Subject: New servo motor for our feeder axes

We build feeder axes for a large maker of packaging machines. They review our contract every year and compare each axis with what others offer. We need a small AC servo motor, closed and without a fan, with its power and encoder leads attached. We expect to take 20,000 a year.

The rating is 750 W at 3,000 rpm, with 2.39 N m continuous and 7.1 N m for short accelerations. Our drive gives 220 V three-phase, 4 A continuous and 12 A peak. It supplies 5 V to the encoder and reads it over RS-485. It must know the shaft's angle within the turn as soon as power comes on, to at least 10,000 steps. A replaced motor must run without anyone aligning it. The axis is horizontal, so we need no brake.

The motor bolts to our present brackets: 80 mm square flange, 70 h7 spigot 3 mm high, four 6 mm holes on a 90 mm circle. The shaft is 14 h6 and ends 30 mm from the mounting face, with a 5 x 5 x 20 key and an M5 thread in its end. The belt pulls across the shaft with 390 N, 20 mm out from the mounting face. Along the shaft we allow 150 N either way.

A guard closes the space 155 mm behind the mounting face. The body must stay within the flange's square, except on top, where the cable entries may rise 15 mm. The leads must leave toward the shaft end, be at least 0.6 m long and end in plugs. With leads, the motor may weigh 3.2 kg.

The machines are hosed down, so we need IP65. The room reaches 40 °C. The bracket is a black-anodised aluminium plate, 200 x 200 x 20 mm.

## Design

**What the belt and the drive ask for**

The belt pulls 20 mm in front of the mounting face. With bearing centres 12.5 and 92 mm behind it, the span is 79.5 mm and the overhang 32.5 mm. The front bearing carries 390 x 112 / 79.5 = 550 N, the rear one 160 N. At the 14 mm shaft's shoulder, 16 mm from the load, bending is 6.2 N m, or about 23 MPa. At 7.1 N m the key's flank carries 1,010 N on 15 x 2 mm, or 34 MPa. Even tripled by the shoulder's notch, bending makes 70 MPa against C45's fatigue strength of about 250; the key may bear about 100.

The drive's 4 A sets the winding: at least 0.6 N m per ampere, with the magnets warm.

**Getting the torque into 155 mm**

The rotor is 45 mm across and its core 45 mm long. The force on its surface is 2.39 / (2π x 0.0225² x 0.045) = 17 kPa rated and 50 kPa at peak. That calls for neodymium. Ferrite has about a third of the remanence, so the core would grow to some 135 mm and the motor to about 230 mm.

With ten poles the flux alternates at 250 Hz at 3,000 rpm. A distributed winding would need 30 slots, a pitch of only 4.8 mm at the 46 mm bore for tooth and slot together. Twelve slots with one coil a tooth leave teeth 6 mm wide and short winding heads. Eight poles on twelve slots would also wind easily, but they cog every 15°; ten cog every 6°, with smaller steps.

The body then adds up to 140 mm: flange 8, housing 82, rear shield 8, gasket 0.8 and encoder cover 41.2.

**Winding and insulation**

Each coil has 46 turns of 0.63 mm wire, four coils in series a phase, in star. Over its enamel the wire fills 46 x 0.374 = 17.2 mm² of about 24.7 mm², or 70%. A 2.3 mm lane stays open for a 1.8 mm winding needle.

I estimate 48 V between lines at 1,000 rpm. That is 1.73 x 48 / 104.7 = 0.79 N m/A, and about 0.74 with magnets at 100 °C. With losses and saturation I allow 3.4 A rated and 10.3 A peak. At 3,000 rpm the winding generates 144 V, which leaves 76 V under 220 V. At peak the hot resistance takes 33 V of that; the inductance's share must be worked out before release.

PET film 0.25 mm thick lines the slots. Moulded glass-filled nylon insulators carry the wire round the ends, and a nylon wedge closes each slot and parts its two coils.

**Cores from two dies**

Stator sheets are 0.35 mm, because their flux alternates at 250 Hz. The rotor sees nearly steady flux, so 0.5 mm will do. Both are stamped and interlocked in progressive dies, which deliver finished packs.

The stator is shrunk into the aluminium housing with 0.09 mm on 74 mm. From 20 to 100 °C the housing outgrows the steel by about 0.065 mm, so little grip is left. A set screw in a notch therefore keys the stack, hot or cold.

The rotor is two like packs on a keyed shaft. Their pole pattern sits 1.5° off symmetry with the key, so turning one pack over steps the poles by 3°, half a cogging period, with no second die. Each magnet pulls outward with about 12 N at 3,000 rpm (5.7 g at 20.8 mm radius). Glue, ribs between the magnets and a 0.2 mm glass-tape wrap hold it. The running gap is 0.5 mm. Brass rings at both ends take the balancing holes.

**Frame and screws**

The housing has one section over its whole length, so it is a 6063 extrusion, bored and tapped. Flange, rear shield, cover and hoods are A380 die castings, which suits their ribs and pockets at 20,000 a year; they are machined only where a fit, a thread, an accurate hole or a true face is needed.

Four long screws could hold both shields, but they need holes through all 82 mm of housing, and neither end could then be opened alone. I give each shield four short M4 screws. The front ones sit 13° off the diagonals, clear of the mounting holes; the rear ones are turned the other way.

**Bearings that stay tight when hot**

A 6204 sits in front and a 6202 behind. The front load of 550 N is small against a catalogue rating near 12.7 kN. In bare aluminium a 47 mm seat would open 0.037 mm more than the bearing over 80 K, and the ring could creep. Both bearings therefore sit in steel sleeves, pressed in by 0.07 mm and ground to size afterwards.

The rear bearing is fixed, so the encoder's gap stays put as the shaft warms. The front one floats under a 90 N wave washer. An inward push puts 150 + 90 = 240 N on the encoder body behind the rear bearing, and through it on three M3 screws. With the belt's 160 N that equals some 0.5 kN on the 6202: (7.8 / 0.5)³ = 3,800 million turns, or 21,000 h at 3,000 rpm. An outward pull goes to the rear sleeve's lip and collar.

**Angle from power-up**

An optical disc would need a clean chamber right beside a greased bearing. I take a disc magnet and a Hall sensor instead: 16,384 steps, absolute within the turn. The magnet sits in a brass holder, 4 mm off the steel shaft and 1.2 mm from the sensor. The encoder body is centred in the rear bearing's sleeve and centres the board in turn. The two fits allow about 0.09 mm of offset; the sensor accepts 0.25.

The board stores the rotor's pole angle and an error table at final test, so a replacement motor needs no alignment.

**Leads and water**

Two hoods on top turn the leads toward the shaft. In each, a crimped hexagonal ferrule lies in a pocket and takes pull and twist, so the seal need not hold the cable. The hood seats metal on metal, and its 0.8 mm recess squeezes the 1 mm gasket by 20%. O-rings close both shields, a flat gasket the cover, and an FKM lip seal the shaft, where the surface runs at 2.7 m/s.

The power lead has four 0.75 mm² cores. The earth core is the longest; it passes through the rear shield to an M4 screw on the shield's bare rear face. The encoder cores end in a latching plug, with slack to lift the cover off.

**Order of assembly and service**

The wound, varnished stator drops into the hot housing from the front. The phase leads are joined before the rear shield closes them in. The balanced rotor follows from the front, magnet holder first: at 14 mm it passes through the 15 mm bearing bore. Then come circlip, flange, shaft seal, encoder and cover.

Four screws open the cover and give access to board and earth screw. The shaft seal comes out from the front. A new board needs the test rig, because the pole angle is stored on it.

**Check against the brief**

- Mounting face, shaft, key and thread: met; 80 mm square, spigot 69.985 x 3 mm (h7), four 6 mm holes on 90 mm, shaft 13.995 mm (h6) ending at 30 mm, key 5 x 5 x 20, M5.
- Length 155 mm: met, 140.
- Within the square, entries up to 15 mm: met but for 0.1 mm of label on top; the hoods rise 10.7 and 6.9 mm. The encoder lead has to pass the power hood in front of it; laid over that hood, it stands 17.2 mm high and misses the limit. Before release the encoder hood alone must move sideways, so that its lead bends past the power hood, whose seal also covers the stator's set screw; that bend is to be tried on a sample. The labels must go into a shallow recess.
- Mass 3.2 kg: to be weighed; the nearest motor of this frame and rating has 2.86 kg.
- Leads forward, 0.6 m, with plugs: met, about 0.8 and 0.9 m.
- Shaft loads: strength met, 70 MPa against 250; the hours needed are to be asked of the customer, and the grease's life at 100 °C worked out.
- 750 W, 2.39 and 7.1 N m within 4 and 12 A: 3.4 and 10.3 A calculated; to be tested.
- Angle at power-up, 5 V, RS-485, 10,000 steps: met, 16,384; the drive's protocol is still to be asked for.
- Replacement without alignment: the angle is stored in each motor; to be tested with the customer's drive, which has to read it.
- IP65: to be tested.
- Closed, no fan or brake: met as drawn.
- Price at 20,000 a year: not shown; quotes are needed before release.
- Continuous duty at 40 °C on the black plate: to be tested. I estimate 92 W of loss and a winding at 126 °C, to within about 10 K.

Heat is the weak spot. PET film is at home up to about 130 °C, so the margin is thin. At 10 K more the winding would pass it, so before release the slot liners must change to a 155 °C film such as PEN, which costs more. On a bright plate the winding would reach about 145 °C, and with those 10 K the new film's limit too, so the black plate is a condition of the rating. The frame at 90 to 100 °C is also near the limit of the nitrile seals and above that of the encoder board's connector, 85 °C; both must change, the seals to HNBR and the connector to a type for at least 105 °C. The frame burns at a touch, so before release we must settle with the customer a guard that keeps hands off it and still lets air through; the heat test must include that guard. For whoever opens it, the motor must carry a hot-surface sign. There is no temperature sensor, so the drive has to hold the continuous current to the motor's 3.4 A; its own 4 A would give (4 / 3.4)² = 1.38 times the copper loss. Whether it can be set so is to be checked with the customer.

None of the design changes named above is in the model yet: it still has the PET slot liners, the nitrile seals, the 85 °C connector and the encoder hood straight behind the power hood, and it lacks the recess for the labels, the guard and the hot-surface sign.

design.py (build123d, millimetres) builds the pieces and their assembly, and ends with product, the parts list, where each made piece names the folder of its shop programs. Its other words: bodies: what moves as one, the first standing still; joins: how the copies of a body hold; joints: a tree, each at 0 in the pose drawn; cables: drawn only; order: each copy with the way it comes from, and how far; show: about six seconds of the product at work; stands: false if it is held, hung or bolted down; mounted: what a wall, door or bench holds; in_place: wound, tied or threaded where it sits; carries: the load of its use; yearly: how many are made in a year; spec: the ratings, loads, sizes and flows of such a product; drives: what moves each axis. Part 1 of 2:

FILE: design.py
"""AC servo motor, 80 mm frame, 750 W, with a power lead and an encoder lead."""
from functools import cache
from math import copysign, cos, radians, sin, sqrt, tan

from build123d import *


# Round pieces are built along their own z. Names that end in _AT are stations behind the mounting face.
# ---- Mounting face (the usual 80 mm servo flange: spigot 70 h7, four holes on 90; shaft 14 h6 x 30 with a DIN 6885 key)
FRAME, FLANGE_T, FLANGE_CORNER = 80, 8, 5.5
SPIGOT_D, SPIGOT_H = 69.985, 3
BOLT_CIRCLE, BOLT_HOLE = 90, 6
POCKET_R, SPOKE_W = (19.2, 31), 5.5
TIE_R, TIE_ANGLE, TIE_HOLE = 41.5, 32, 4.5  # the front screws are set like a pinwheel, the rear ones the other way round
TIE_SINK_D, TIE_NOTCH_W, TIE_SINK = 7.5, 8, 4.6
FRONT_TIES = [TIE_ANGLE + 90 * k for k in range(4)]
REAR_TIES = [90 - TIE_ANGLE + 90 * k for k in range(4)]
LEAD_IN = 0.5
CAST_DRAFT, CORE_DRAFT = 1.5, 3

# ---- Front shield, inside
SEAL_D, SEAL_OD, SEAL_W, SEAL_AT = 17, 30, 5, -2.8
SEAL_LIP_D = 24
FRONT_BEARING, FRONT_BEARING_AT = (20, 47, 14), 5.5  # 6204-2Z/C3 with polyurea grease, floating
WAVE_H, SHIM = 2.2, (46.8, 37, 0.3)  # 90 N of preload; the shim keeps the crests off the aluminium
FRONT_SLEEVE_D, FRONT_HUB_D, FLANGE_WEB = 50, 56, 4
FRONT_SEAT_AT = FRONT_BEARING_AT - WAVE_H - SHIM[2]
COLLAR_AT = FRONT_BEARING_AT + FRONT_BEARING[2]
FRONT_HUB_AT = COLLAR_AT - 1  # at the bearing's corner radius, 3 from the coils
FRONT_REGISTER, REAR_REGISTER = (74.4, 7), (72.4, 4)  # diameter and length
REGISTER_PLAY, REGISTER_BORE = 0.04, 67
CORD, GROOVE_W, GROOVE_DEPTH, GROOVE_LAND = 1.5, 2, 1.2, 1.2  # two O-rings of 70 x 1.5, stretched 3%; the front one lies in a groove
FRONT_MOUTH = (0.6, 1.6)  # the housing's lead-in is 0.6 wider than that ring
SEAL_CHAMFER = 2.1  # the rear ring lies at its register's root, and this chamfer of the housing closes on it: 18% squeeze, 80% fill
RIB_W = 2.4
SLEEVE_PRESS, SLEEVE_PLAY = 0.07, 0.017  # each bore is sized last: it is ground to G6 after pressing the sleeve into its shield

# ---- Housing
HOUSING_L, PAD_W, BARREL_R = 82, 52.6, 39.4
SIDE_GROOVES = [(22.3, 2.4, 1.6), (17.4, 2.4, 1.6), (12.6, 2.4, 1.6), (8.6, 1.4, 0.7)]  # place, width, depth
TOP_GROOVES = [(22.5, 2, 1.2), (17.6, 2, 1.2)]
TIE_THREAD = 11
LEAD_SLOT, LEAD_SLOT_AT = (11, 5), 83.5

# ---- Cores: the die half-shears pegs that lock each sheet into the next, and pierces the sheet that ends a pack
SHEET, SHEETS, STACK_AT = 0.5, 90, 29  # of the rotor; the die counts the sheets and holds a pack's height to 0.25
STACK = SHEET * SHEETS
STATOR_SHEET, STATOR_COUNT = 0.35, 128  # thin, since the stator's flux turns at 250 Hz
STATOR_L = STATOR_SHEET * STATOR_COUNT
STATOR_AT = STACK_AT + STACK - STATOR_L  # it ends at the housing's shoulder, level with the rotor's core
INTERLOCK_D, INTERLOCK_H, STATOR_INTERLOCK_H, INTERLOCK_GRIP = 2, 0.3, 0.2, 0.01  # one station of one die makes the pegs, the pits and the end sheet's holes

# ---- Stator: 12 slots, 46 turns of 0.63 wire a tooth, four coils in series a phase, in star: 1.3 ohm a phase, 48 V at 1,000 rpm, 0.79 N m/A (0.74 with the magnets at 100 C)
SLOTS, STATOR_D, STATOR_BORE, SHRINK_FIT = 12, 74, 46, 0.09
STATOR_TURN, NOTCH, STATOR_SCREW_AT = 15, (3.1, 36), 72.5  # width and floor of the notch by which a set screw keys the stack, hot or cold
TOOTH_W, TOOTH_NECK, YOKE_R, TIP_R, STATOR_LOCK_R = 6, 24.4, 32.9, 24, 28.5
PEG_R, PEG_D, PEG_L, PEG_HOLE = 33.3, 1.8, 2.5, 1.9
FILM, SLOT_FILLET, TIP_FILLET = 0.25, 0.6, 0.25
LINER_LAP, LINER_TIP = 2.8, 23.1  # the liners stand out of the stack and line the slot's mouth: from wire to iron is 3.0 at the ends and 2.8 at the mouth
LANE = 2.3  # stays free between two coils and through the lined mouth, for a winding needle 1.8 wide
SLOT_MOUTH = LANE + 2 * FILM
WINDOW_R, FOOT_H, SADDLE_R = (25.1, 32.6), LINER_LAP + 0.1, 1.4
SADDLE_H = FOOT_H + SADDLE_R + 0.1
COIL_BUILD = [r * tan(radians(180 / SLOTS)) - LANE / 2 / cos(radians(180 / SLOTS)) - TOOTH_W / 2 - FILM for r in WINDOW_R]  # 24.6 mm2, of which the wire, 0.69 over its enamel, takes 70%
CHEEKS = [(1.3, 8.8, 6.9), (1.8, 14, 8.9)]  # thickness, width and height, at the bore and at the yoke
WEDGE_W, WEDGE_WEB, WEDGE_PLAY = 3.6, 1, 0.03
WIRE_TAIL, TAIL_R = (0.69, 9.2), {"start": 26.2, "finish": 30.8}  # a tail's diameter and height

# ---- Rotor: 10 poles on two like packs; one is turned over, which steps its poles by half a cogging period
POLES, ROWS, SKEW = 10, 2, 3
CORE_D, CORE_BORE, CORE_PRESS, ROTOR_LOCK_R = 38.6, 22, 0.02, 15.3  # the fit centres the packs, a key drives them
ROW_L = STACK / ROWS
MAGNET_T, MAGNET_SPAN, MAGNET_L, GLUE, WRAP_T = 3, 32, ROW_L - 0.5, 0.02, 0.2  # shorter than its pack, for both tolerances
POLE_RIB = (1.2, 2)  # width and height of the ribs that space the magnets and bear on their flanks
RING_D, RING_T, RING_BORE = 43, 3, CORE_BORE + CORE_PRESS - 0.05
BALANCE_HOLE, BALANCE_R = 3, 17  # opposite the key; the balancing machine sets size and angle for each rotor, in both rings, to G2.5

# ---- Shaft
SHAFT_D, SHAFT_L, SHOULDER_AT = 13.995, 30, -4
KEY, KEYWAY_DEPTH, KEY_AT = (5, 5, 20), 3, -18
KEYWAY_W = KEY[0] - 0.03  # P9, the tight seat of DIN 6885
CORE_KEY_AT = STACK_AT + STACK / 2  # the same section, as long as the stack
END_THREAD = (5, 12)
COLLAR_D, WAIST_D, STUB_D, STUB_END_AT = 25, 19, 8.032, 107.5  # the stub is 8 u6, on which the brass holder's H7 stays tight at 105 C
JOURNAL_PRESS = 0.01
CLIP_GROOVE, JOURNAL_END_AT = (14.3, 1.1), 100.5  # DIN 471 groove
CAP_WALL, CAP_RIM, CAP_DRAFT, CAP_GRIP = 0.9, (20, 1), 0.6, 0.2

# ---- Rear shield
SHIELD_AT, SHIELD_T, SHIELD_PAD_W, SHIELD_FILLET = FLANGE_T + HOUSING_L, 8, 52, 7
REAR_BEARING, REAR_BEARING_AT = (15, 35, 11), 86.5  # 6202-2Z/C3 with polyurea grease, fixed
CLIP_AT, SHIELD_END_AT = REAR_BEARING_AT + REAR_BEARING[2], 100
REAR_SLEEVE_D, REAR_HUB_D, SHIELD_FLOOR = 38, 44, 5.5
SLEEVE_LIP, SLEEVE_COLLAR = (30.5, 1.5), (40.5, 1.3)  # diameter and thickness
SLEEVE_AT = REAR_BEARING_AT - SLEEVE_LIP[1]
PILOT_D = 58  # centres the cover
EARTH_R, EARTH_THREAD, LUG_TURN = 25, 7.5, -90  # M4, on the shield's milled rear face
EARTH_WINDOW, EARTH_WINDOW_ANGLE, EARTH_WINDOW_END = (9, 5), 24, SHIELD_FLOOR - 1.2  # the crimped lug passes through it
M3_HOLE, M3_THREAD = 3.4, 5.5

# ---- Encoder: magnetic and absolute, 16,384 steps a turn. Its body is centred by the rear bearing's sleeve, clamps that bearing, and shuts in all that turns
CLAMP_GAP = 0.3  # under the body's flange, so that its screws bear on the outer ring whatever the ring's width
BODY_PILOT_D, BODY_BORE, BODY_D, BODY_FLANGE, BODY_FLAT = 34.99, 26, 40, (54, 4), 20.3  # the flat leaves the earth screw free
BODY_SCREW_R, BODY_SCREWS, BODY_THREAD = 23, (60, 180, 300), 6.5
HOLDER_D, HOLDER_BORE, HOLDER_L, HOLDER_VENT = 14, 8, 14, 4  # keeps the magnet 4 off the steel, and passes through the rear bearing
SENSOR_MAGNET, SENSOR_GAP, SENSOR_H = (8, 3), 1.2, 1.1
BOARD_AT = JOURNAL_END_AT + HOLDER_L + SENSOR_GAP + SENSOR_H
BOARD_D, BOARD_T, BOARD_RECESS = 38, 1.6, (38.15, 1)  # the recess centres the sensor within the 0.25 that it allows
BOARD_SCREW_R, BOARD_SCREWS, M25_HOLE, M25_THREAD = 15.7, (25, 155, 270), 2.7, 5.5  # uneven, so that the board fits one way
SOCKET, SOCKET_Y, WAYS, WAY_PITCH = (8.25, 4.05, 4.25), 14, 4, 1.25  # JST GH

# ---- Encoder cover
GASKET_T, GASKET_GAP = 1, 0.8  # free, and with the screws at 0.4 N m
COVER_AT, COVER_END_AT = SHIELD_AT + SHIELD_T + GASKET_GAP, 140
COVER_L = COVER_END_AT - COVER_AT
COVER_R, COVER_PAD, COVER_DRAFT = 36.9, 37.1, 0.8
COVER_SIDE_W, COVER_TOP_W, COVER_LOBE_R, COVER_RELIEF_R = 40, 50, 5, 4.8
COVER_SHOULDER, LOWER_LOBE_AT, LOBE_NOTCH_R = (57.8, 25.8), 131, 3.6  # the upper lobes have a sharp shoulder, the lower ones end short of the rear
COVER_GROOVES, COVER_GROOVES_FROM, COVER_TOP_GROOVE = (-13.8, -11, -8.2, 8.2, 11, 13.8, 16.6), 10, -17.8
COVER_ROOM_R, COVER_WALL, COVER_ROOM_DRAFT, COVER_BOSS_R = 34.4, 2.5, 1.5, 4.6
COVER_SCREW_R, COVER_SINK = 33.8, (5.8, 21.5)
COVER_SEAT, COVER_SEAT_W, COVER_LEAD_D, COVER_LEAD_AT = 36.2, 30, 7, 125

# ---- Cable hoods: x runs back from the front face, z up from the seat
HOOD_W, HOOD_TOP_W, HOOD_H, HOOD_PLINTH = 28, 11.6, 10.7, 2
POWER_HOOD_AT, POWER_HOOD = 69.5, [(12.5, HOOD_H), (19, 6.5), (20.4, HOOD_PLINTH)]  # the roof line
ENCODER_HOOD_AT, ENCODER_HOOD = 109.5, [(13, HOOD_H), (30.3, HOOD_PLINTH)]
HOOD_SCREW, HOOD_SINK_D, HOOD_SEAT = (10, 9.9), 6.2, 2.9
SEALING_WASHER = (6, 3.2, 0.5)  # beds on the spot-faced seat at 0.8 N m: it closes the way down the screw, and earths the hood
HOOD_SEAL_T, HOOD_RECESS = 1, 0.8  # the hood seats metal on metal, and a recess in its sole sets the gasket's squeeze
GASKET_W, GASKET_EYE, GASKET_LAND, GASKET_PLAY = 15, 5.6, 2, 0.3  # narrow lands, with room to bulge
ARCH_R, CABLE_H, GROMMET_L, NECK_PLAY = 4.7, 4.8, 4.6, 0.2
GROMMET_SQUEEZE, GROMMET_GRIP = 0.15, 0.2  # a side, from the hood and on the jacket
FERRULE_X, FERRULE_L, FERRULE_PLAY = 6.7, 3.4, 0.1  # a hexagon crimped on each jacket lies in a pocket of the hood, which takes pull, push and twist
FERRULE_WALL, FERRULE_BITE = 0.45, 0.2  # a side, over the jacket and into it
JACKET_X = FERRULE_X + FERRULE_L + 0.3
BUSH_WALL, BUSH_L = 0.9, 3.8  # lines the lead hole
POWER_ROOM = [(12, CABLE_H + ARCH_R), (16.8, 6), (17.3, 0)]
ENCODER_ROOM = [(12.6, CABLE_H + ARCH_R), (20, 5.5), (20.5, 0)]
POWER_CABLE_D, ENCODER_CABLE_D, CORE_WIRE_D, LINK_D, SIGNAL_D = 7.5, 6.5, 1.8, 1.2, 0.9

# ---- Labels, left blank
LABEL_T, RATING_LABEL, RATING_LABEL_AT, STICKER, STICKER_AT = 0.1, (28.5, 24.5), 46.5, (20, 30), 19.5

# ---- Plugs: z runs from the mouth toward the cable; each size is a diameter and the place where it ends
POWER_PLUG = dict(bore=14.6, nose=(17.5, 9), collar=(21.3, 12), barrel=(18, 27), hexagon=(18.5, 32), nut=(25.5, 46),
                  boot=11.2, boot_end=(11, 4, 107), pins=4, pin_d=1.8, pin_r=3.3, pin_turn=53, dimple=165, cable=POWER_CABLE_D)
ENCODER_PLUG = dict(bore=12.6, nose=(15.5, 7), collar=(19.5, 10), barrel=(16, 22.5), hexagon=(16, 27), nut=(21, 39),
                    boot=9.4, boot_end=(10, 3.5, 126), pins=8, pin_d=1, pin_r=3, pin_turn=10, dimple=100, cable=ENCODER_CABLE_D)
POWER_PLUG_LIES, ENCODER_PLUG_LIES = (83, -112, 41), (65, -83, 32)  # x, y and heading on the floor
PLUG_DIMPLE = (1.2, 0.5)
INSERT_AT, JACKET_AT = 10, 31

UP = (Align.CENTER, Align.CENTER, Align.MIN)
DOWN = (Align.CENTER, Align.CENTER, Align.MAX)


def polar(r, angle, z=0):
    return (r * cos(radians(angle)), r * sin(radians(angle)), z)


def turned(points, mode=Mode.ADD):
    """Revolves a half section of (radius, z) points about z, in the part that is being built."""
    half = Face(Wire.make_polygon([(r, 0, z) for r, z in points]))
    return revolve(half, Axis.Z, mode=mode)


def ring(outer, inner, low, high, mode=Mode.ADD):
    return turned([(inner / 2, low), (outer / 2, low), (outer / 2, high), (inner / 2, high)], mode)


def drafted(r, low, high, draft, at=(0, 0), mode=Mode.ADD):
    """A round boss or core of radius r at low that narrows toward high (widens, with a negative draft)."""
    far = r - abs(high - low) * tan(radians(draft))
    add(Solid.make_cone(r, far, abs(high - low), Plane((at[0], at[1], low), z_dir=(0, 0, high - low))), mode=mode)


def tapped(d, pitch, depth, at, way):
    """A blind tapped hole: the thread at its major diameter, then the tap drill and its point."""
    core, deep = (d - pitch) / 2, depth + 1.6 * pitch
    half = Face(Wire.make_polygon([(0, 0, 0), (d / 2, 0, 0), (d / 2, 0, depth), (core, 0, depth), (core, 0, deep), (0, 0, deep + core * tan(radians(20)))]))
    add(Plane(at, z_dir=way) * Solid.revolve(half, 360, Axis.Z), mode=Mode.SUBTRACT)


def register(size, root, way, grooved):
    """Half section of a shield's register from its root outward, with a lead-in."""
    r, length = (size[0] - REGISTER_PLAY) / 2, size[1]
    floor, far = size[0] / 2 - GROOVE_DEPTH, length - GROOVE_LAND
    groove = [(r, far - GROOVE_W), (floor, far - GROOVE_W), (floor, far), (r, far)] if grooved else []
    return [(x, root + way * z) for x, z in [(r, 0), *groove, (r, length - LEAD_IN), (r - LEAD_IN, length)]]


def cored_sectors(inner, outer, ribs, start):
    """The room between hub and rim, parted by ribs."""
    with BuildSketch(mode=Mode.PRIVATE) as room:
        Circle(outer)
        Circle(inner, mode=Mode.SUBTRACT)
        with PolarLocations((inner + outer) / 2, ribs[0], start):
            Rectangle(outer - inner + 4, ribs[1], mode=Mode.SUBTRACT)
        fillet(room.vertices(), 1.3)
    return room.sketch


# ---------------------------------------------------------------- frame
@cache
def flange_blank():
    """The flange as far as the die gives its shape."""
    with BuildPart() as flange:
        with BuildSketch(Plane.XY.offset(FLANGE_T)) as square:
            Rectangle(FRAME, FRAME)
            chamfer(square.vertices(), FLANGE_CORNER)
            fillet(square.vertices(), 2)
        extrude(amount=-FLANGE_T, taper=CAST_DRAFT)
        turned([(0, -SPIGOT_H), (SPIGOT_D / 2 - LEAD_IN, -SPIGOT_H), (SPIGOT_D / 2, LEAD_IN - SPIGOT_H), (SPIGOT_D / 2, 0), (0, 0)])
        turned([(0, FLANGE_T), *register(FRONT_REGISTER, FLANGE_T, 1, grooved=True), (0, FLANGE_T + FRONT_REGISTER[1])])
        hub_top = FRONT_HUB_D / 2 - 0.4
        turned([(REGISTER_BORE / 2, FLANGE_WEB + 1), (REGISTER_BORE / 2 - 1, FLANGE_WEB), (FRONT_HUB_D / 2 + 1.4, FLANGE_WEB), (FRONT_HUB_D / 2 + 0.4, FLANGE_WEB + 1),
                (hub_top, FRONT_HUB_AT), (REGISTER_BORE / 2 + 0.9, FRONT_HUB_AT)], Mode.SUBTRACT)
        turned([(0, FLANGE_T), (hub_top, FLANGE_T), (hub_top, FRONT_HUB_AT), (0, FRONT_HUB_AT)])
        turned([(hub_top - 1, FLANGE_WEB + 1), (FRONT_HUB_D / 2 + 0.4, FLANGE_WEB + 1), (hub_top, FRONT_HUB_AT), (hub_top - 1, FRONT_HUB_AT)])
        with BuildSketch(Plane.XY.offset(FLANGE_WEB - 0.5)):
            with PolarLocations((REGISTER_BORE + FRONT_HUB_D) / 4, 8):
                Rectangle((REGISTER_BORE - FRONT_HUB_D) / 2 + 2, RIB_W + 0.4)
        extrude(amount=7, taper=CORE_DRAFT)  # ribs
        for pocket in cored_sectors(*POCKET_R, (4, SPOKE_W), 45).faces():
            extrude(Pos(0, 0, -SPIGOT_H) * pocket, amount=SPIGOT_H, dir=(0, 0, 1), taper=6, mode=Mode.SUBTRACT)
        fillet([e for e in flange.edges().filter_by_position(Axis.Z, -0.01, 0.01) if (e @ 0).length < POCKET_R[1] + 1], 0.8)
    return flange.part


def make_front_flange():
    with BuildPart() as flange:
        add(flange_blank())
        seal, seat, lip = SEAL_OD / 2, FRONT_SLEEVE_D / 2, SEAL_AT + SEAL_W
        turned([(0, -SPIGOT_H), (seal + LEAD_IN, -SPIGOT_H), (seal, LEAD_IN - SPIGOT_H), (seal, lip), (SEAL_LIP_D / 2, lip), (SEAL_LIP_D / 2, FRONT_SEAT_AT),
                (seat, FRONT_SEAT_AT), (seat, FRONT_HUB_AT - LEAD_IN), (seat + LEAD_IN, FRONT_HUB_AT), (0, FRONT_HUB_AT)], Mode.SUBTRACT)
        with PolarLocations(BOLT_CIRCLE / 2, 4, 45):
            Cylinder(BOLT_HOLE / 2, FLANGE_T, align=UP, mode=Mode.SUBTRACT)
        with Locations(*[polar(TIE_R, a) for a in FRONT_TIES]):
            Cylinder(TIE_HOLE / 2, FLANGE_T, align=UP, mode=Mode.SUBTRACT)
        with Locations(*[polar(TIE_R, a) for a in FRONT_TIES[1::2]]):
            Cylinder(TIE_SINK_D / 2, TIE_SINK, align=UP, mode=Mode.SUBTRACT)
        x, y, _ = polar(TIE_R, TIE_ANGLE)
        with BuildSketch():
            with GridLocations(2 * x + TIE_NOTCH_W, 2 * y, 2, 2):
                SlotCenterToCenter(TIE_NOTCH_W, TIE_NOTCH_W)  # the notches in both side edges
        extrude(amount=TIE_SINK, mode=Mode.SUBTRACT)
    return flange.part


@cache
def housing_section():
    with BuildSketch() as section:
        Rectangle(FRAME, PAD_W)
        Rectangle(PAD_W, FRAME)
        Circle(BARREL_R)
        fillet(section.vertices(), 0.8)
        for place, width, depth in SIDE_GROOVES:
            with GridLocations(FRAME, 2 * place, 2, 2):
                RectangleRounded(2 * depth, width, 0.4, mode=Mode.SUBTRACT)
        for place, width, depth in TOP_GROOVES:
            with GridLocations(2 * place, FRAME, 2, 2):
                RectangleRounded(width, 2 * depth, 0.4, mode=Mode.SUBTRACT)
    return section.sketch


HOUSING_BORE = [  # radius and z: front register, stator seat with its shoulder, rear register
    (FRONT_REGISTER[0] / 2 + FRONT_MOUTH[0], 0), (FRONT_REGISTER[0] / 2, FRONT_MOUTH[1]), (FRONT_REGISTER[0] / 2, STACK_AT - FLANGE_T - 2), (STATOR_D / 2, STACK_AT - FLANGE_T - 1),
    (STATOR_D / 2, STACK_AT + STACK - FLANGE_T), (REAR_REGISTER[0] / 2, STACK_AT + STACK - FLANGE_T),
    (REAR_REGISTER[0] / 2, HOUSING_L - SEAL_CHAMFER), (REAR_REGISTER[0] / 2 + SEAL_CHAMFER, HOUSING_L)]


def make_housing():
    with BuildPart() as housing:
        extrude(housing_section(), amount=HOUSING_L)
        turned([(0, 0), *HOUSING_BORE, (0, HOUSING_L)], Mode.SUBTRACT)
        for front, rear in zip(FRONT_TIES, REAR_TIES):
            tapped(4, 0.7, TIE_THREAD, polar(TIE_R, front), (0, 0, 1))
            tapped(4, 0.7, TIE_THREAD, polar(TIE_R, rear, HOUSING_L), (0, 0, -1))
        with BuildSketch(Plane.XZ.offset(-FRAME / 2)):
            with Locations((0, LEAD_SLOT_AT - FLANGE_T)):
                SlotOverall(*LEAD_SLOT)
            with Locations(*[(side * HOOD_SCREW[1], POWER_HOOD_AT + HOOD_SCREW[0] - FLANGE_T) for side in (-1, 1)]):
                Circle(1.5)
            with Locations((0, STATOR_SCREW_AT - FLANGE_T)):
                Circle(1.5)  # under the hood's seal
        extrude(amount=8, mode=Mode.SUBTRACT)
    return housing.part


@cache
def shield_blank():
    """The rear shield as far as the die gives its shape."""
    nose, back = SLEEVE_AT - SHIELD_AT, SHIELD_END_AT - SHIELD_AT
    with BuildPart() as shield:
        with BuildSketch() as cross:
            arm = [(FRAME / 2, -SHIELD_PAD_W / 2), (FRAME / 2, SHIELD_PAD_W / 2), (SHIELD_PAD_W / 2, SHIELD_PAD_W / 2)]
            Polygon(*[Vector(corner).rotate(Axis.Z, 90 * k) for k in range(4) for corner in arm], align=None)
            fillet(cross.vertices().sort_by_distance((0, 0, 0))[:4], SHIELD_FILLET)
            fillet(cross.vertices().sort_by_distance((0, 0, 0))[-8:], 1)
        extrude(amount=SHIELD_T, taper=CAST_DRAFT)
        turned([(0, 0), *register(REAR_REGISTER, 0, -1, grooved=False), (0, -REAR_REGISTER[1])])
        drafted(PILOT_D / 2 + 0.1, SHIELD_T, back, CORE_DRAFT)
        rim, hub = REGISTER_BORE / 2, REAR_HUB_D / 2
        turned([(0, -REAR_REGISTER[1]), (rim, -REAR_REGISTER[1]), (rim - 0.5, SHIELD_FLOOR - 1), (rim - 1.5, SHIELD_FLOOR), (0, SHIELD_FLOOR)], Mode.SUBTRACT)  # room for the winding's links
        turned([(0, nose), (hub, nose), (hub + 0.4, SHIELD_FLOOR - 1), (hub + 1.4, SHIELD_FLOOR), (0, SHIELD_FLOOR)])
        with BuildSketch(Plane.XY.offset(SHIELD_FLOOR + 0.5)):
            with PolarLocations((rim + hub) / 2, 6):
                Rectangle(rim - hub + 2, RIB_W)
        extrude(amount=-3, taper=CORE_DRAFT)  # ribs
        for k in range(4):
            drafted(3.4, SHIELD_FLOOR + 0.5, 0.3, CORE_DRAFT, polar(COVER_SCREW_R, 45 + 90 * k))
        for a in BODY_SCREWS:
            drafted(3.4, SHIELD_FLOOR + 0.5, 1, CORE_DRAFT, polar(BODY_SCREW_R, a))
        drafted(3.8, SHIELD_FLOOR + 0.5, -0.3, CORE_DRAFT, (EARTH_R, 0))
    return shield.part


def make_rear_shield():
    back = SHIELD_END_AT - SHIELD_AT
    with BuildPart() as shield:
        add(shield_blank())
        seat, step, nose = REAR_SLEEVE_D / 2, back - SLEEVE_COLLAR[1], SLEEVE_AT - SHIELD_AT
        turned([(0, nose), (seat, nose), (seat, step - 0.3), (seat + 0.3, step), (SLEEVE_COLLAR[0] / 2 + 0.25, step), (SLEEVE_COLLAR[0] / 2 + 0.25, back), (0, back)], Mode.SUBTRACT)
        with Locations(*[polar(TIE_R, a) for a in REAR_TIES]):
            Cylinder(TIE_HOLE / 2, SHIELD_T, align=UP, mode=Mode.SUBTRACT)
        for k in range(4):
            tapped(3, 0.5, M3_THREAD, polar(COVER_SCREW_R, 45 + 90 * k, SHIELD_T), (0, 0, -1))
        for a in BODY_SCREWS:
            tapped(3, 0.5, BODY_THREAD, polar(BODY_SCREW_R, a, back), (0, 0, -1))
        tapped(4, 0.7, EARTH_THREAD, (EARTH_R, 0, back), (0, 0, -1))
        with BuildSketch(Plane.XY.offset(back)):
            with PolarLocations(EARTH_R, 1, EARTH_WINDOW_ANGLE):
                SlotOverall(*EARTH_WINDOW, rotation=90)
        extrude(amount=EARTH_WINDOW_END - back, mode=Mode.SUBTRACT)
    return shield.part


@cache
def cover_blank():
    """The encoder cover as it leaves the die."""
    deep, seat = COVER_L - COVER_WALL, COVER_L - COVER_SINK[1]
    screws = [polar(COVER_SCREW_R, 45 + 90 * k) for k in range(4)]
    with BuildPart() as room:
        drafted(COVER_ROOM_R, 0, deep, COVER_ROOM_DRAFT)
        fillet(room.edges().group_by(Axis.Z)[-1], 1.5)
        for at in screws:
            drafted(COVER_BOSS_R, 0, deep, -COVER_ROOM_DRAFT, at, Mode.SUBTRACT)
    with BuildPart() as cover:
        drafted(COVER_R, 0, COVER_L, COVER_DRAFT)
        with BuildSketch():
            RectangleRounded(2 * COVER_PAD, COVER_SIDE_W, 1.5)
        extrude(amount=COVER_L, taper=COVER_DRAFT)
        with BuildSketch():
            RectangleRounded(COVER_TOP_W, COVER_PAD, 2.5, align=(Align.CENTER, Align.MIN))
        extrude(amount=COVER_L, taper=COVER_DRAFT)
        with BuildSketch():
            RectangleRounded(*COVER_SHOULDER, 1, align=(Align.CENTER, Align.MIN))
        extrude(amount=COVER_L, taper=COVER_DRAFT)
        for at in screws:
            drafted(COVER_LOBE_R, 0, COVER_L if at[1] > 0 else LOWER_LOBE_AT - COVER_AT, COVER_DRAFT, at)
        with BuildSketch(Plane.XY.offset(LOWER_LOBE_AT - COVER_AT)):
            with PolarLocations(COVER_SCREW_R + LOBE_NOTCH_R / 2, 2, 225, 180):
                SlotCenterToCenter(LOBE_NOTCH_R, 2 * LOBE_NOTCH_R)
        extrude(amount=COVER_END_AT - LOWER_LOBE_AT, taper=-CORE_DRAFT, mode=Mode.SUBTRACT)
        for a in REAR_TIES:  # clears the heads of the shield's screws
            drafted(COVER_RELIEF_R, 0, COVER_L, -COVER_DRAFT, polar(TIE_R, a), Mode.SUBTRACT)
        run = COVER_L - COVER_GROOVES_FROM
        for turn, places in ((0, COVER_GROOVES), (180, COVER_GROOVES), (90, (-COVER_TOP_GROOVE,))):
            for y in places:  # the grooves deepen toward the rear, so that they draw
                floor = COVER_PAD - 0.8
                vee = Face(Wire.make_polygon([(floor, y - 0.4, 0), (floor + 2, y - 1.7, 0), (floor + 2, y + 1.7, 0), (floor, y + 0.4, 0)]))
                add(Rot(0, 0, turn) * Pos(0, 0, COVER_GROOVES_FROM) * Solid.extrude(vee, (-0.65, 0, run)), mode=Mode.SUBTRACT)
        add(room.part, mode=Mode.SUBTRACT)
        for at in screws:
            drafted(M3_HOLE / 2, seat, 0, -1.2, at, Mode.SUBTRACT)
            drafted(COVER_SINK[0] / 2, seat, COVER_L, -1.2, at, Mode.SUBTRACT)
    return cover.part


def make_encoder_cover():
    with BuildPart() as cover:
        add(cover_blank())
        with Locations((0, COVER_SEAT, ENCODER_HOOD_AT - COVER_AT - 1.5)):
            Box(COVER_SEAT_W, 2, COVER_L, align=(Align.CENTER, Align.MIN, Align.MIN), mode=Mode.SUBTRACT)  # the hood's seat
        with BuildSketch(Plane.XZ.offset(-COVER_SEAT)):
            with Locations((0, COVER_LEAD_AT - COVER_AT)):
                Circle(COVER_LEAD_D / 2)
            with Locations(*[(side * HOOD_SCREW[1], ENCODER_HOOD_AT + HOOD_SCREW[0] - COVER_AT) for side in (-1, 1)]):
                Circle(1.5)
        extrude(amount=7, mode=Mode.SUBTRACT)
    return cover.part


def make_cover_gasket():
    with BuildPart() as gasket:
        with BuildSketch():
            Circle(COVER_R - 0.5)
            Circle(COVER_R - 4.5, mode=Mode.SUBTRACT)
            with PolarLocations(COVER_SCREW_R, 4, 45):
                Circle(COVER_BOSS_R)
                Circle(1.55, mode=Mode.SUBTRACT)
        extrude(amount=GASKET_T)
    return gasket.part


def make_front_sleeve():
    outer, inner, length = (FRONT_SLEEVE_D + SLEEVE_PRESS) / 2, (FRONT_BEARING[1] + SLEEVE_PLAY) / 2, FRONT_HUB_AT - FRONT_SEAT_AT
    with BuildPart() as sleeve:
        turned([(inner, 0), (outer - LEAD_IN, 0), (outer, LEAD_IN), (outer, length), (inner + LEAD_IN, length), (inner, length - LEAD_IN)])
    return sleeve.part


def make_rear_sleeve():
    outer, inner, length = (REAR_SLEEVE_D + SLEEVE_PRESS) / 2, (REAR_BEARING[1] + SLEEVE_PLAY) / 2, SHIELD_END_AT - SLEEVE_AT
    lip, collar, neck = SLEEVE_LIP[0] / 2, SLEEVE_COLLAR[0] / 2, length - SLEEVE_COLLAR[1]
    with BuildPart() as sleeve:
        turned([(lip, 0), (outer - LEAD_IN, 0), (outer, LEAD_IN), (outer, neck), (collar, neck), (collar, length), (inner + LEAD_IN, length),
                (inner, length - LEAD_IN), (inner, SLEEVE_LIP[1]), (lip, SLEEVE_LIP[1])])
    return sleeve.part


# ---------------------------------------------------------------- hoods and labels
def arch(r):
    """Section of a hood's tunnel: round above the cable, and opening toward the sole."""
    y, z = r * cos(radians(CORE_DRAFT)), CABLE_H + r * sin(radians(CORE_DRAFT))
    foot = y + z * tan(radians(CORE_DRAFT))
    with BuildSketch(Plane.YZ, mode=Mode.PRIVATE) as section:
        with BuildLine():
            ThreePointArc((y, z), (0, CABLE_H + r), (-y, z))
            Polyline((-y, z), (-foot, 0), (foot, 0), (y, z))
        make_face()
    return section.sketch.face()


def ferrule_pocket(cable):
    """Section of the pocket: the upper half of the ferrule's hexagon, opening toward the sole."""
    flat = cable / 2 + FERRULE_WALL + FERRULE_PLAY
    corner = flat / cos(radians(30))
    side = [(corner + 0.25, 0), (corner, CABLE_H), (corner / 2, CABLE_H + flat)]
    return Face(Wire.make_polygon([(0, y, z) for y, z in side] + [(0, -y, z) for y, z in side[::-1]]))


def tunnel(section, side):
    """A length of tunnel of that section, whose ends follow the outline side, given as (x, z)."""
    return Solid.extrude(section, (max(x for x, _ in side) + 1, 0, 0)) & Solid.extrude(Face(Wire.make_polygon([(x, -HOOD_W / 2, z) for x, z in side])), (0, HOOD_W, 0))


def gasket_outline(room, grow):
    """A land round the tunnel and an eye round each screw."""
    with BuildSketch(mode=Mode.PRIVATE) as outline:
        with Locations((-4 * grow, 0)):
            RectangleRounded(room[-1][0] + GASKET_LAND + 5 * grow, GASKET_W + 2 * grow, 0.6 + grow, align=(Align.MIN, Align.CENTER))
        with Locations((HOOD_SCREW[0], 0)):
            SlotCenterToCenter(2 * HOOD_SCREW[1], GASKET_EYE + 2 * grow, rotation=90)
    return outline.sketch


def hood_room(room, cable):
    """The grommet's seat, the ferrule's pocket, the neck through both that ends along the line room, and the gasket's recess."""
    top, lean = HOOD_H + 1, (HOOD_H + 1) * tan(radians(2))
    front, back = FERRULE_X - FERRULE_PLAY + lean / 4, FERRULE_X + FERRULE_L + FERRULE_PLAY - lean / 4
    with BuildPart(mode=Mode.PRIVATE) as hollow:
        add(tunnel(arch(cable / 2 + NECK_PLAY), [(0, 0), (0, top), (room[0][0], top), *room]))
        add(tunnel(arch(ARCH_R), [(0, 0), (0, top), (GROMMET_L, top), (GROMMET_L + lean, 0)]))
        add(tunnel(ferrule_pocket(cable), [(front - lean, 0), (front, top), (back, top), (back + lean, 0)]))
        extrude(gasket_outline(room, GASKET_PLAY), amount=HOOD_RECESS)
    return hollow.part


def hood(roof, room, cable):
    length, half, top = roof[-1][0] + 0.1, HOOD_W / 2, HOOD_TOP_W / 2
    with BuildPart() as shell:
        with BuildSketch(Plane.XZ):
            Polygon((0, 0), (length, 0), *roof[::-1], (1.3, HOOD_H), (0.3, HOOD_H - 0.7), align=None)
        extrude(amount=half, both=True)
        with BuildSketch(Plane.YZ):
            Polygon((-half, 0), (half, 0), (half - 0.1, HOOD_PLINTH), (top, HOOD_H), (-top, HOOD_H), (0.1 - half, HOOD_PLINTH), align=None)
        extrude(amount=length, mode=Mode.INTERSECT)
        add(hood_room(room, cable), mode=Mode.SUBTRACT)
        for side in (-1, 1):
            at = (HOOD_SCREW[0], side * HOOD_SCREW[1])
            drafted(HOOD_SINK_D / 2, HOOD_SEAT, HOOD_H, -2, at, Mode.SUBTRACT)
            drafted(M3_HOLE / 2, HOOD_SEAT, HOOD_RECESS, -CORE_DRAFT, at, Mode.SUBTRACT)
    return shell.part


def make_power_hood():
    return hood(POWER_HOOD, POWER_ROOM, POWER_CABLE_D)


def make_encoder_hood():
    return hood(ENCODER_HOOD, ENCODER_ROOM, ENCODER_CABLE_D)


def lead_hole(x, size, less, z):
    with BuildSketch(Plane((x, 0, z)), mode=Mode.PRIVATE) as hole:
        if size[0] > size[1]:
            SlotOverall(size[0] - 2 * less, size[1] - 2 * less, rotation=90)
        else:
            Circle(size[0] / 2 - less)
    return hole.sketch


def hood_seal(room, window_at, window, cable):
    """A gasket under the hood, in one with the grommet that seals the cable and the bush that lines the lead hole."""
    with BuildPart() as seal:
        with BuildSketch():
            add(gasket_outline(room, 0))
            with Locations(*[(HOOD_SCREW[0], side * HOOD_SCREW[1]) for side in (-1, 1)]):
                Circle(M3_HOLE / 2, mode=Mode.SUBTRACT)
            with Locations((FERRULE_X + FERRULE_L / 2, 0)):
                RectangleRounded(FERRULE_L + 1, cable, 0.5, mode=Mode.SUBTRACT)  # clears the ferrule
        extrude(amount=HOOD_SEAL_T)
        extrude(lead_hole(window_at, window, 0, 0), amount=-BUSH_L, taper=0.5)
        extrude(lead_hole(window_at, window, BUSH_WALL, HOOD_SEAL_T), amount=-BUSH_L - HOOD_SEAL_T, taper=-0.5, mode=Mode.SUBTRACT)
        extrude(Pos(0.3, 0, 0) * arch(ARCH_R + GROMMET_SQUEEZE), amount=GROMMET_L - 0.3, dir=(1, 0, 0))
        with BuildSketch(Plane.YZ):
            with Locations((0, CABLE_H)):
                Circle(cable / 2 - GROMMET_GRIP)
        extrude(amount=GROMMET_L, mode=Mode.SUBTRACT)
    return seal.part


def make_power_seal():
    return hood_seal(POWER_ROOM, LEAD_SLOT_AT - POWER_HOOD_AT, LEAD_SLOT, POWER_CABLE_D)


def make_encoder_seal():
    return hood_seal(ENCODER_ROOM, COVER_LEAD_AT - ENCODER_HOOD_AT, (COVER_LEAD_D, COVER_LEAD_D), ENCODER_CABLE_D)


def make_ferrule(cable):  # as crimped
    with BuildPart() as ferrule:
        with BuildSketch(Plane.YZ):
            RegularPolygon(cable / 2 + FERRULE_WALL, 6, major_radius=False)
            Circle(cable / 2 - FERRULE_BITE, mode=Mode.SUBTRACT)
        extrude(amount=FERRULE_L)
    return ferrule.part


def make_rating_label():
    with BuildPart() as label:
        with BuildSketch():
            RectangleRounded(*RATING_LABEL, 2.5)
        extrude(amount=LABEL_T)
    return label.part


def make_sticker():
    with BuildPart() as label:
        with BuildSketch():
            Ellipse(STICKER[0] / 2, STICKER[1] / 2)
        extrude(amount=LABEL_T)
    return label.part


# ---------------------------------------------------------------- stator
def beside_slot(u, v):
    """A point of the tooth below the slot that lies on +x, given along that tooth and across it."""
    return tuple(Vector(u, v).rotate(Axis.Z, -180 / SLOTS))[:2]


def slot_corners(start):
    """The corners of that slot, from one side of its mouth at x = start round to the other."""
    side = [(start, -SLOT_MOUTH / 2), (sqrt(TIP_R**2 - SLOT_MOUTH**2 / 4), -SLOT_MOUTH / 2), beside_slot(TOOTH_NECK, TOOTH_W / 2), beside_slot(YOKE_R, TOOTH_W / 2)]
    return [*side, (YOKE_R / cos(radians(180 / SLOTS)), 0), *[(x, -y) for x, y in side[::-1]]]


SLOT_RADII = [TIP_FILLET, *[SLOT_FILLET] * 5, TIP_FILLET]


def slot_outline():
    with BuildSketch(mode=Mode.PRIVATE) as slot:
        with BuildLine():
            wall = FilletPolyline(*slot_corners(STATOR_BORE / 2 - 1), radius=SLOT_RADII)
            Line(wall @ 1, wall @ 0)
        make_face()
    return slot.sketch


def interlocks(places, end, sheet, height):
    """Pegs above and pits below, in the sheet that is being built; the sheet that ends a pack has holes there."""
    for x, y, _ in places:
        add(Solid.make_cylinder(INTERLOCK_D / 2, sheet if end else height, Plane((x, y, 0))), mode=Mode.SUBTRACT)
        if not end:
            add(Solid.make_cylinder((INTERLOCK_D + INTERLOCK_GRIP) / 2, height, Plane((x, y, sheet))))


STATOR_LOCKS = [polar(STATOR_LOCK_R, (2 * k + 0.5) * 360 / SLOTS) for k in range(SLOTS // 2)]
ROTOR_LOCKS = [polar(ROTOR_LOCK_R, 45 + 90 * k) for k in range(4)]


def stator_sheet(end):
    slot = slot_outline()
    with BuildPart() as lamination:
        with BuildSketch():
            Circle((STATOR_D + SHRINK_FIT) / 2)
            Circle(STATOR_BORE / 2, mode=Mode.SUBTRACT)
            with PolarLocations(0, SLOTS):
                add(slot, mode=Mode.SUBTRACT)
            with PolarLocations(PEG_R, SLOTS, 180 / SLOTS):
                Circle(PEG_HOLE / 2, mode=Mode.SUBTRACT)
            with PolarLocations(NOTCH[1], 1, 90 - STATOR_TURN):
                RectangleRounded(3, NOTCH[0], 0.2, align=(Align.MIN, Align.CENTER), mode=Mode.SUBTRACT)
        extrude(amount=STATOR_SHEET)
        interlocks(STATOR_LOCKS, end, STATOR_SHEET, STATOR_INTERLOCK_H)
    return lamination.part


def make_stator_lamination():
    return stator_sheet(end=False)


def make_stator_end_lamination():
    return stator_sheet(end=True)


def make_slot_liner():
    with BuildPart() as liner:
        with BuildSketch():
            with BuildLine():
                FilletPolyline(*slot_corners(LINER_TIP), radius=SLOT_RADII)
                offset(amount=FILM, side=Side.LEFT)
            make_face()
        extrude(amount=STATOR_L + 2 * LINER_LAP)
    return liner.part


def make_slot_wedge():  # its head shuts the slot's mouth, between the liner and the coils; its web parts the two coils
    on_line = lambda a, b, y: a[0] + (b[0] - a[0]) * (y - a[1]) / (b[1] - a[1])
    tip, neck = slot_corners(LINER_TIP)[1:3]
    coil = beside_slot(WINDOW_R[0], 0), beside_slot(WINDOW_R[0], TOOTH_W)
    head, web, gap = -WEDGE_W / 2, -WEDGE_WEB / 2, FILM + WEDGE_PLAY
    side = [(on_line(tip, neck, web) + gap, web), (on_line(tip, neck, head) + gap, head), *[(on_line(*coil, y) - WEDGE_PLAY, y) for y in (head, web)], (YOKE_R + 0.6, web)]
    with BuildPart() as wedge:
        with BuildSketch():
            Polygon(*side, *[(x, -y) for x, y in side[::-1]], align=None)
        extrude(amount=STATOR_L + 2 * LINER_LAP)
    return wedge.part


def make_tooth_insulator():
    (inner, outer), first, last = WINDOW_R, CHEEKS[0][0], CHEEKS[1][0]
    with BuildPart() as insulator:
        with BuildSketch(Plane.YZ.offset(inner - 0.5)) as saddle:
            with Locations((0, FOOT_H)):
                Trapezoid(TOOTH_W + 2 * FILM, SADDLE_H - FOOT_H, 88, align=(Align.CENTER, Align.MIN))
            fillet(saddle.vertices().group_by(Axis.Y)[-1], SADDLE_R)
        extrude(amount=outer - inner + 1)
        for middle, (thick, wide, high) in zip((inner - first / 2, outer + last / 2), CHEEKS):
            with BuildSketch(Plane.XY.offset(FOOT_H)):
                with Locations((middle, 0)):
                    RectangleRounded(thick, wide, 0.4)
            extrude(amount=high - FOOT_H, taper=1)
        with BuildSketch(Plane.XY.offset(FOOT_H)):  # the foot stands between the liners' ends, and the saddle keeps them in place
            with Locations((inner - first, 0)):
                RectangleRounded(outer - inner + first + last, TOOTH_W - 0.1, 0.4, align=(Align.MIN, Align.CENTER))
        extrude(amount=-FOOT_H, taper=1)
        with BuildSketch():  # cored from below
            with Locations((inner, 0)):
                RectangleRounded(outer - inner - 0.6, TOOTH_W - 2.8, 0.6, align=(Align.MIN, Align.CENTER))
        extrude(amount=FOOT_H, taper=2, mode=Mode.SUBTRACT)
        drafted(PEG_D / 2, 0, -PEG_L, 1, (PEG_R, 0))
    return insulator.part


def make_coil():  # 46 turns drawn as one body
    wide, long = TOOTH_W + 2 * FILM + 0.02, STATOR_L + 2 * SADDLE_H + 0.02
    with BuildPart() as coil:
        for r, build in zip(WINDOW_R, COIL_BUILD):
            with BuildSketch(Plane.YZ.offset(r)):
                RectangleRounded(TOOTH_W + 2 * (FILM + build), long + 2 * build, SADDLE_R + build)
        loft(ruled=True)
        with BuildSketch(Plane.YZ):
            RectangleRounded(wide, long, SADDLE_R)
        extrude(amount=YOKE_R, mode=Mode.SUBTRACT)
        with Locations(*[(r, 0, long / 2 + 1) for r in TAIL_R.values()]):
            Cylinder(WIRE_TAIL[0] / 2, WIRE_TAIL[1] - SADDLE_H - 1, align=UP)
    return coil.part


# ---------------------------------------------------------------- rotor
def shaft_steps():
    """Diameter and last station of each step, from the drive end."""
    return [(SHAFT_D, SHOULDER_AT), (SEAL_D, FRONT_BEARING_AT - 1), (FRONT_BEARING[0] + JOURNAL_PRESS, COLLAR_AT), (COLLAR_D, STACK_AT - RING_T),
            (CORE_BORE + CORE_PRESS, STACK_AT + STACK + RING_T + 1), (WAIST_D, REAR_BEARING_AT), (REAR_BEARING[0] + JOURNAL_PRESS, JOURNAL_END_AT), (STUB_D, STUB_END_AT)]


def shaft_outline():
    """Radius and station, with a lead-in on each step's outer end."""
    points, start = [], -SHAFT_L
    for d, end in shaft_steps():
        front, rear = (LEAD_IN, 0) if end <= COLLAR_AT else (0, 0) if d == COLLAR_D else (0, LEAD_IN)
        points += [(d / 2 - front, start)] * bool(front) + [(d / 2, start + front), (d / 2, end - rear)] + [(d / 2 - rear, end)] * bool(rear)
        start = end
    return points


KEYWAYS = [(SHAFT_D / 2, KEY_AT, KEY[2]), (CORE_BORE / 2, CORE_KEY_AT, STACK)]  # the crown's radius, the middle and the length


def make_shaft():
    with BuildPart() as shaft:
        turned([(0, -SHAFT_L), *shaft_outline(), (0, STUB_END_AT)])
        ring(WAIST_D, CLIP_GROOVE[0], CLIP_AT, CLIP_AT + CLIP_GROOVE[1], Mode.SUBTRACT)
        tapped(END_THREAD[0], 0.8, END_THREAD[1], (0, 0, -SHAFT_L), (0, 0, 1))
        for crown, middle, length in KEYWAYS:
            with BuildSketch(Plane.XZ.offset(KEYWAY_DEPTH - crown)):
                with Locations((0, middle)):
                    SlotOverall(length, KEYWAY_W, rotation=90)
            extrude(amount=-KEY[1], mode=Mode.SUBTRACT)
    return shaft.part


def rotor_sheet(end):
    with BuildPart() as lamination:
        with BuildSketch():
            Circle(CORE_D / 2)
            with PolarLocations(CORE_D / 2, POLES, 180 / POLES + SKEW / 2):
                RectangleRounded(2 * POLE_RIB[1], POLE_RIB[0], 0.3)
            Circle(CORE_BORE / 2, mode=Mode.SUBTRACT)
            RectangleRounded(KEY[0] + 0.05, CORE_BORE / 2 - KEYWAY_DEPTH + KEY[1] + 0.2, 0.3, align=(Align.CENTER, Align.MIN), mode=Mode.SUBTRACT)
        extrude(amount=SHEET)
        interlocks(ROTOR_LOCKS, end, SHEET, INTERLOCK_H)
    return lamination.part


def make_rotor_lamination():
    return rotor_sheet(end=False)


def make_rotor_end_lamination():
    return rotor_sheet(end=True)


def make_magnet():
    inner = CORE_D / 2 + GLUE
    with BuildPart() as magnet:
        with BuildSketch(Plane.XZ.rotated((0, 0, -MAGNET_SPAN / 2))):
            with Locations((inner, 0)):
                Rectangle(MAGNET_T - GLUE, MAGNET_L, align=Align.MIN)
        revolve(axis=Axis.Z, revolution_arc=MAGNET_SPAN)
    return magnet.part


def make_rotor_wrap():
    with BuildPart() as wrap:
        ring(CORE_D + 2 * (MAGNET_T + WRAP_T), CORE_D + 2 * MAGNET_T, 0, STACK)
    return wrap.part


def make_balance_ring():
    inner, outer, edge = RING_BORE / 2, RING_D / 2, 0.3
    with BuildPart() as disc:
        turned([(inner, 0), (outer, 0), (outer, RING_T - edge), (outer - edge, RING_T), (inner + edge, RING_T), (inner, RING_T - edge)])
        with Locations((0, BALANCE_R)):
            Cylinder(BALANCE_HOLE / 2, RING_T, align=UP, mode=Mode.SUBTRACT)
    return disc.part


def cap_section(wall):
    """The cap's hollow at its closed end, grown by wall."""
    with BuildSketch(mode=Mode.PRIVATE) as section:
        Circle(SHAFT_D / 2 - CAP_GRIP + wall)
        RectangleRounded(KEY[0] + 0.1 + 2 * wall, SHAFT_D / 2 - KEYWAY_DEPTH + KEY[1] + 0.05 + wall, 0.15 + wall, align=(Align.CENTER, Align.MIN))
    return section.sketch


def make_shaft_cap():
    deep = SHAFT_L + SHOULDER_AT - 0.2
    spread = deep * tan(radians(CAP_DRAFT))
    with BuildPart() as cap:
        loft([Pos(0, 0, -CAP_WALL) * cap_section(CAP_WALL), Pos(0, 0, deep) * cap_section(CAP_WALL + spread)], ruled=True)
        chamfer(cap.faces().sort_by(Axis.Z)[0].edges(), 0.4)
        drafted(CAP_RIM[0] / 2 + 0.3, deep, deep - CAP_RIM[1], CORE_DRAFT)
        loft([cap_section(0), Pos(0, 0, deep) * cap_section(spread)], ruled=True, mode=Mode.SUBTRACT)
    return cap.part


# ---------------------------------------------------------------- encoder
BODY_UNDER, BODY_FLOOR = SHIELD_END_AT + CLAMP_GAP - CLIP_AT, BOARD_AT - CLIP_AT
BODY_TOP, BODY_L = BODY_UNDER + BODY_FLANGE[1], BODY_FLOOR + BOARD_RECESS[1]
BODY_OUTSIDE = [  # radius and z from the bearing: pilot, flange, tower
    (BODY_PILOT_D / 2 - 0.3, 0), (BODY_PILOT_D / 2, 0.3), (BODY_PILOT_D / 2, BODY_UNDER), (BODY_FLANGE[0] / 2, BODY_UNDER), (BODY_FLANGE[0] / 2, BODY_TOP), (BODY_D / 2, BODY_TOP), (BODY_D / 2, BODY_L)]
BODY_INSIDE = [  # the board's recess with its lead-in, the magnet's room, and a relief that leaves only the outer ring to bear on
    (BOARD_RECESS[0] / 2 + 0.3, BODY_L), (BOARD_RECESS[0] / 2, BODY_L - 0.3), (BOARD_RECESS[0] / 2, BODY_FLOOR), (BODY_BORE / 2, BODY_FLOOR),
    (BODY_BORE / 2, (SLEEVE_LIP[0] - BODY_BORE) / 2), (SLEEVE_LIP[0] / 2, 0)]

def make_encoder_body():
    with BuildPart() as body:
        turned(BODY_OUTSIDE + BODY_INSIDE)
        with Locations((BODY_FLAT, 0)):
            Box(BODY_D, BODY_FLANGE[0], BODY_TOP, align=(Align.MIN, Align.CENTER, Align.MIN), mode=Mode.SUBTRACT)
        with Locations(*[polar(BODY_SCREW_R, a) for a in BODY_SCREWS]):
            Cylinder(M3_HOLE / 2, BODY_TOP, align=UP, mode=Mode.SUBTRACT)
        for a in BOARD_SCREWS:
            tapped(2.5, 0.45, M25_THREAD, polar(BOARD_SCREW_R, a, BODY_FLOOR), (0, 0, -1))
    return body.part


HOLDER_SEAT = [(HOLDER_BORE / 2 + 0.3, 0), (HOLDER_BORE / 2, 0.3), (HOLDER_BORE / 2, STUB_END_AT - JOURNAL_END_AT + 0.5), (HOLDER_VENT / 2, STUB_END_AT - JOURNAL_END_AT + 0.5)]
POCKET_D = SENSOR_MAGNET[0] + 0.05
HOLDER_POCKET = [(POCKET_D / 2 + 0.3, HOLDER_L), (POCKET_D / 2, HOLDER_L - 0.3), (POCKET_D / 2, HOLDER_L - SENSOR_MAGNET[1]), (HOLDER_VENT / 2, HOLDER_L - SENSOR_MAGNET[1])]


def make_magnet_holder():
    with BuildPart() as holder:
        turned([*HOLDER_SEAT[::-1], (HOLDER_D / 2, 0), (HOLDER_D / 2, HOLDER_L - LEAD_IN), (HOLDER_D / 2 - LEAD_IN, HOLDER_L), *HOLDER_POCKET])
    return holder.part


def make_sensor_magnet():
    with BuildPart() as magnet:
        Cylinder(SENSOR_MAGNET[0] / 2, SENSOR_MAGNET[1], align=UP)
        chamfer(magnet.edges().filter_by(GeomType.CIRCLE), 0.25)
    return magnet.part


def make_encoder_board():
    with BuildPart() as board:
        with BuildSketch():
            Circle(BOARD_D / 2)
            with Locations(*[polar(BOARD_SCREW_R, a) for a in BOARD_SCREWS]):
                Circle(M25_HOLE / 2, mode=Mode.SUBTRACT)
        extrude(amount=BOARD_T)
    return board.part


def make_board_socket():
    with BuildPart() as socket:
        Box(*SOCKET, align=UP)
        with Locations((0, 0.5, 0.6)):
            Box(SOCKET[0] - 2, SOCKET[1] - 1, SOCKET[2] - 1.2, align=UP, mode=Mode.SUBTRACT)
        with Locations((0, 0.5, 1)):
            Box(4, SOCKET[1] - 1, SOCKET[2], align=UP, mode=Mode.SUBTRACT)  # the latch's way, which keys the plug
    return socket.part


def make_board_plug():
    with BuildPart() as plug:
        with Locations((0, 1 - SOCKET[1] / 2, 0.62)):
            Box(SOCKET[0] - 2.04, 5.7, SOCKET[2] - 1.24, align=(Align.CENTER, Align.MIN, Align.MIN))
            Box(3.9, 5, SOCKET[2] - 0.5, align=(Align.CENTER, Align.MIN, Align.MIN))
    return plug.part


# ---------------------------------------------------------------- standard parts
def inner_ring_d(size):
    return size[0] + 0.32 * (size[1] - size[0])


def ball_set(size):
    """Radius of the balls' path, and of a ball."""
    return (size[0] + size[1]) / 4, 0.145 * (size[1] - size[0])


def make_inner_ring(size):
    path, ball = ball_set(size)
    with BuildPart() as inner:
        ring(inner_ring_d(size), size[0], 0, size[2])
        chamfer(inner.edges().filter_by(GeomType.CIRCLE).sort_by(SortBy.RADIUS)[:2], min(0.6, size[2] / 16))
        with Locations((0, 0, size[2] / 2)):
            Torus(path, ball + 0.02, mode=Mode.SUBTRACT)
    return inner.part


def make_outer_ring(size):
    # With both shields; balls and cage are drawn as one ring
    (bore, outside, wide), (path, ball) = size, ball_set(size)
    land, shield, edge = outside / 2 - 0.16 * (outside - bore), inner_ring_d(size) / 2 + 0.1, min(0.6, wide / 16)
    half = [(land, 0.9), (shield, 0.9), (shield, 0.3), (land + edge, 0.3), (land + edge, 0), (outside / 2 - edge, 0), (outside / 2, edge)]
    with BuildPart() as outer:
        turned(half + [(r, wide - z) for r, z in half[::-1]])
        with Locations((0, 0, wide / 2)):
            Torus(path, ball)
    return outer.part


def shank(d, length):
    turned([(0, 0), (d / 2, 0), (d / 2, 0.12 * d - length), (0.38 * d, -length), (0, -length)])


def make_cap_screw(d, length):
    head, key = {3: (5.5, 2.5), 4: (7, 3)}[d]
    with BuildPart() as screw:
        turned([(0, 0), (head / 2, 0), (head / 2, 0.9 * d), (head / 2 - 0.09 * d, d), (0, d)])
        shank(d, length)
        with BuildSketch(Plane.XY.offset(d)):
            RegularPolygon(key / 2, 6, major_radius=False)
        extrude(amount=-0.55 * d, mode=Mode.SUBTRACT)
    return screw.part


def make_pan_screw(d, length):
    head, high = {2.5: (5, 2.1), 3: (5.6, 2.4), 4: (8, 3.1)}[d]
    with BuildPart() as screw:
        Cylinder(head / 2, high, align=UP)
        fillet(screw.edges().group_by(Axis.Z)[-1], 0.55 * high)
        shank(d, length)
        with Locations((0, 0, high)):
            for turn in (0, 90):
                Box(0.55 * head, 0.12 * head, 0.55 * high, rotation=(0, 0, turn), align=DOWN, mode=Mode.SUBTRACT)
    return screw.part


def make_set_screw(length):
    with BuildPart() as screw:
        shank(3, length)
        with BuildSketch():
            RegularPolygon(0.75, 6, major_radius=False)
        extrude(amount=-0.4 * length, mode=Mode.SUBTRACT)
    return screw.part


LOCK_WASHER = (7.6, 4.6, 0.9)  # DIN 127 B, pressed flat


def make_washer(outer, inner, thick):
    with BuildPart() as washer:
        ring(outer, inner, 0, thick)
    return washer.part


def make_lock_washer(outer, inner, thick):
    with BuildPart() as washer:
        ring(outer, inner, 0, thick)
        with Locations(Location((outer / 2, 0, thick / 2), (30, 0, 0))):
            Box(outer / 2, 0.3, 4 * thick, mode=Mode.SUBTRACT)
    return washer.part


def make_o_ring():  # as stretched
    with BuildPart() as o_ring:
        Torus(FRONT_REGISTER[0] / 2 - GROOVE_DEPTH + CORD / 2, CORD / 2)
    return o_ring.part


def make_shaft_seal():
    r, room = SEAL_D / 2, (SEAL_OD - SEAL_D) / 2
    case = [(0.93, 0), (1, 0.1), (1, 0.9), (0.93, 1), (0.76, 1), (0.72, 0.95), (0.72, 0.28)]
    lip = [(0.3, 0.28), (0.25, 0.42), (0.3, 0.56), (0.36, 0.6), (0.41, 0.66), (0.36, 0.88), (0.3, 0.95), (0.23, 0.95), (0, 0.72), (0.205, 0.28), (0, 0.1), (0, 0.04), (0.22, 0),
           (0.42, 0), (0.46, 0.08), (0.54, 0.08), (0.58, 0)]
    with BuildPart() as seal:
        turned([(r + a * room, b * SEAL_W) for a, b in case] + [(r + a * SEAL_W, b * SEAL_W) for a, b in lip])
    return seal.part


def make_wave_washer():
    outer, inner, thick = 46.6, 39.2, 0.6
    wave = (WAVE_H - thick) / 2
    rim = lambda d: Edge.make_spline([polar(d / 2, a, wave + wave * cos(radians(3 * a))) for a in range(0, 360, 10)], periodic=True)
    with BuildPart() as washer:
        extrude(Face.make_surface_from_curves(rim(inner), rim(outer)), amount=thick, dir=(0, 0, 1))
    return washer.part


def make_circlip():
    inner, lug, back, gap, wide = CLIP_GROOVE[0] / 2, 3.6, 2.2, 3.3, 3.4
    with BuildPart() as clip:
        with BuildSketch():
            with Locations((0, 0.2 * back)):
                Circle(inner + 0.8 * back)
            Rectangle(gap + 2 * wide, inner + lug, align=(Align.CENTER, Align.MAX))
            Circle(inner + lug, mode=Mode.INTERSECT)
            Circle(inner, mode=Mode.SUBTRACT)
            Rectangle(gap, inner + 2 * lug, align=(Align.CENTER, Align.MAX), mode=Mode.SUBTRACT)
            with Locations(*[(side * (gap + wide) / 2, -8.4) for side in (-1, 1)]):
                Circle(0.85, mode=Mode.SUBTRACT)
        extrude(amount=1)
    return clip.part


def make_key(length):
    with BuildPart() as key:
        with BuildSketch():
            SlotOverall(length, KEY[0])
        extrude(amount=KEY[1])
        chamfer(key.faces().sort_by(Axis.Z)[0].edges() + key.faces().sort_by(Axis.Z)[-1].edges(), 0.3)
    return key.part


LUG_T, LUG_BARREL, LUG_L = 0.75, 3.3, 10
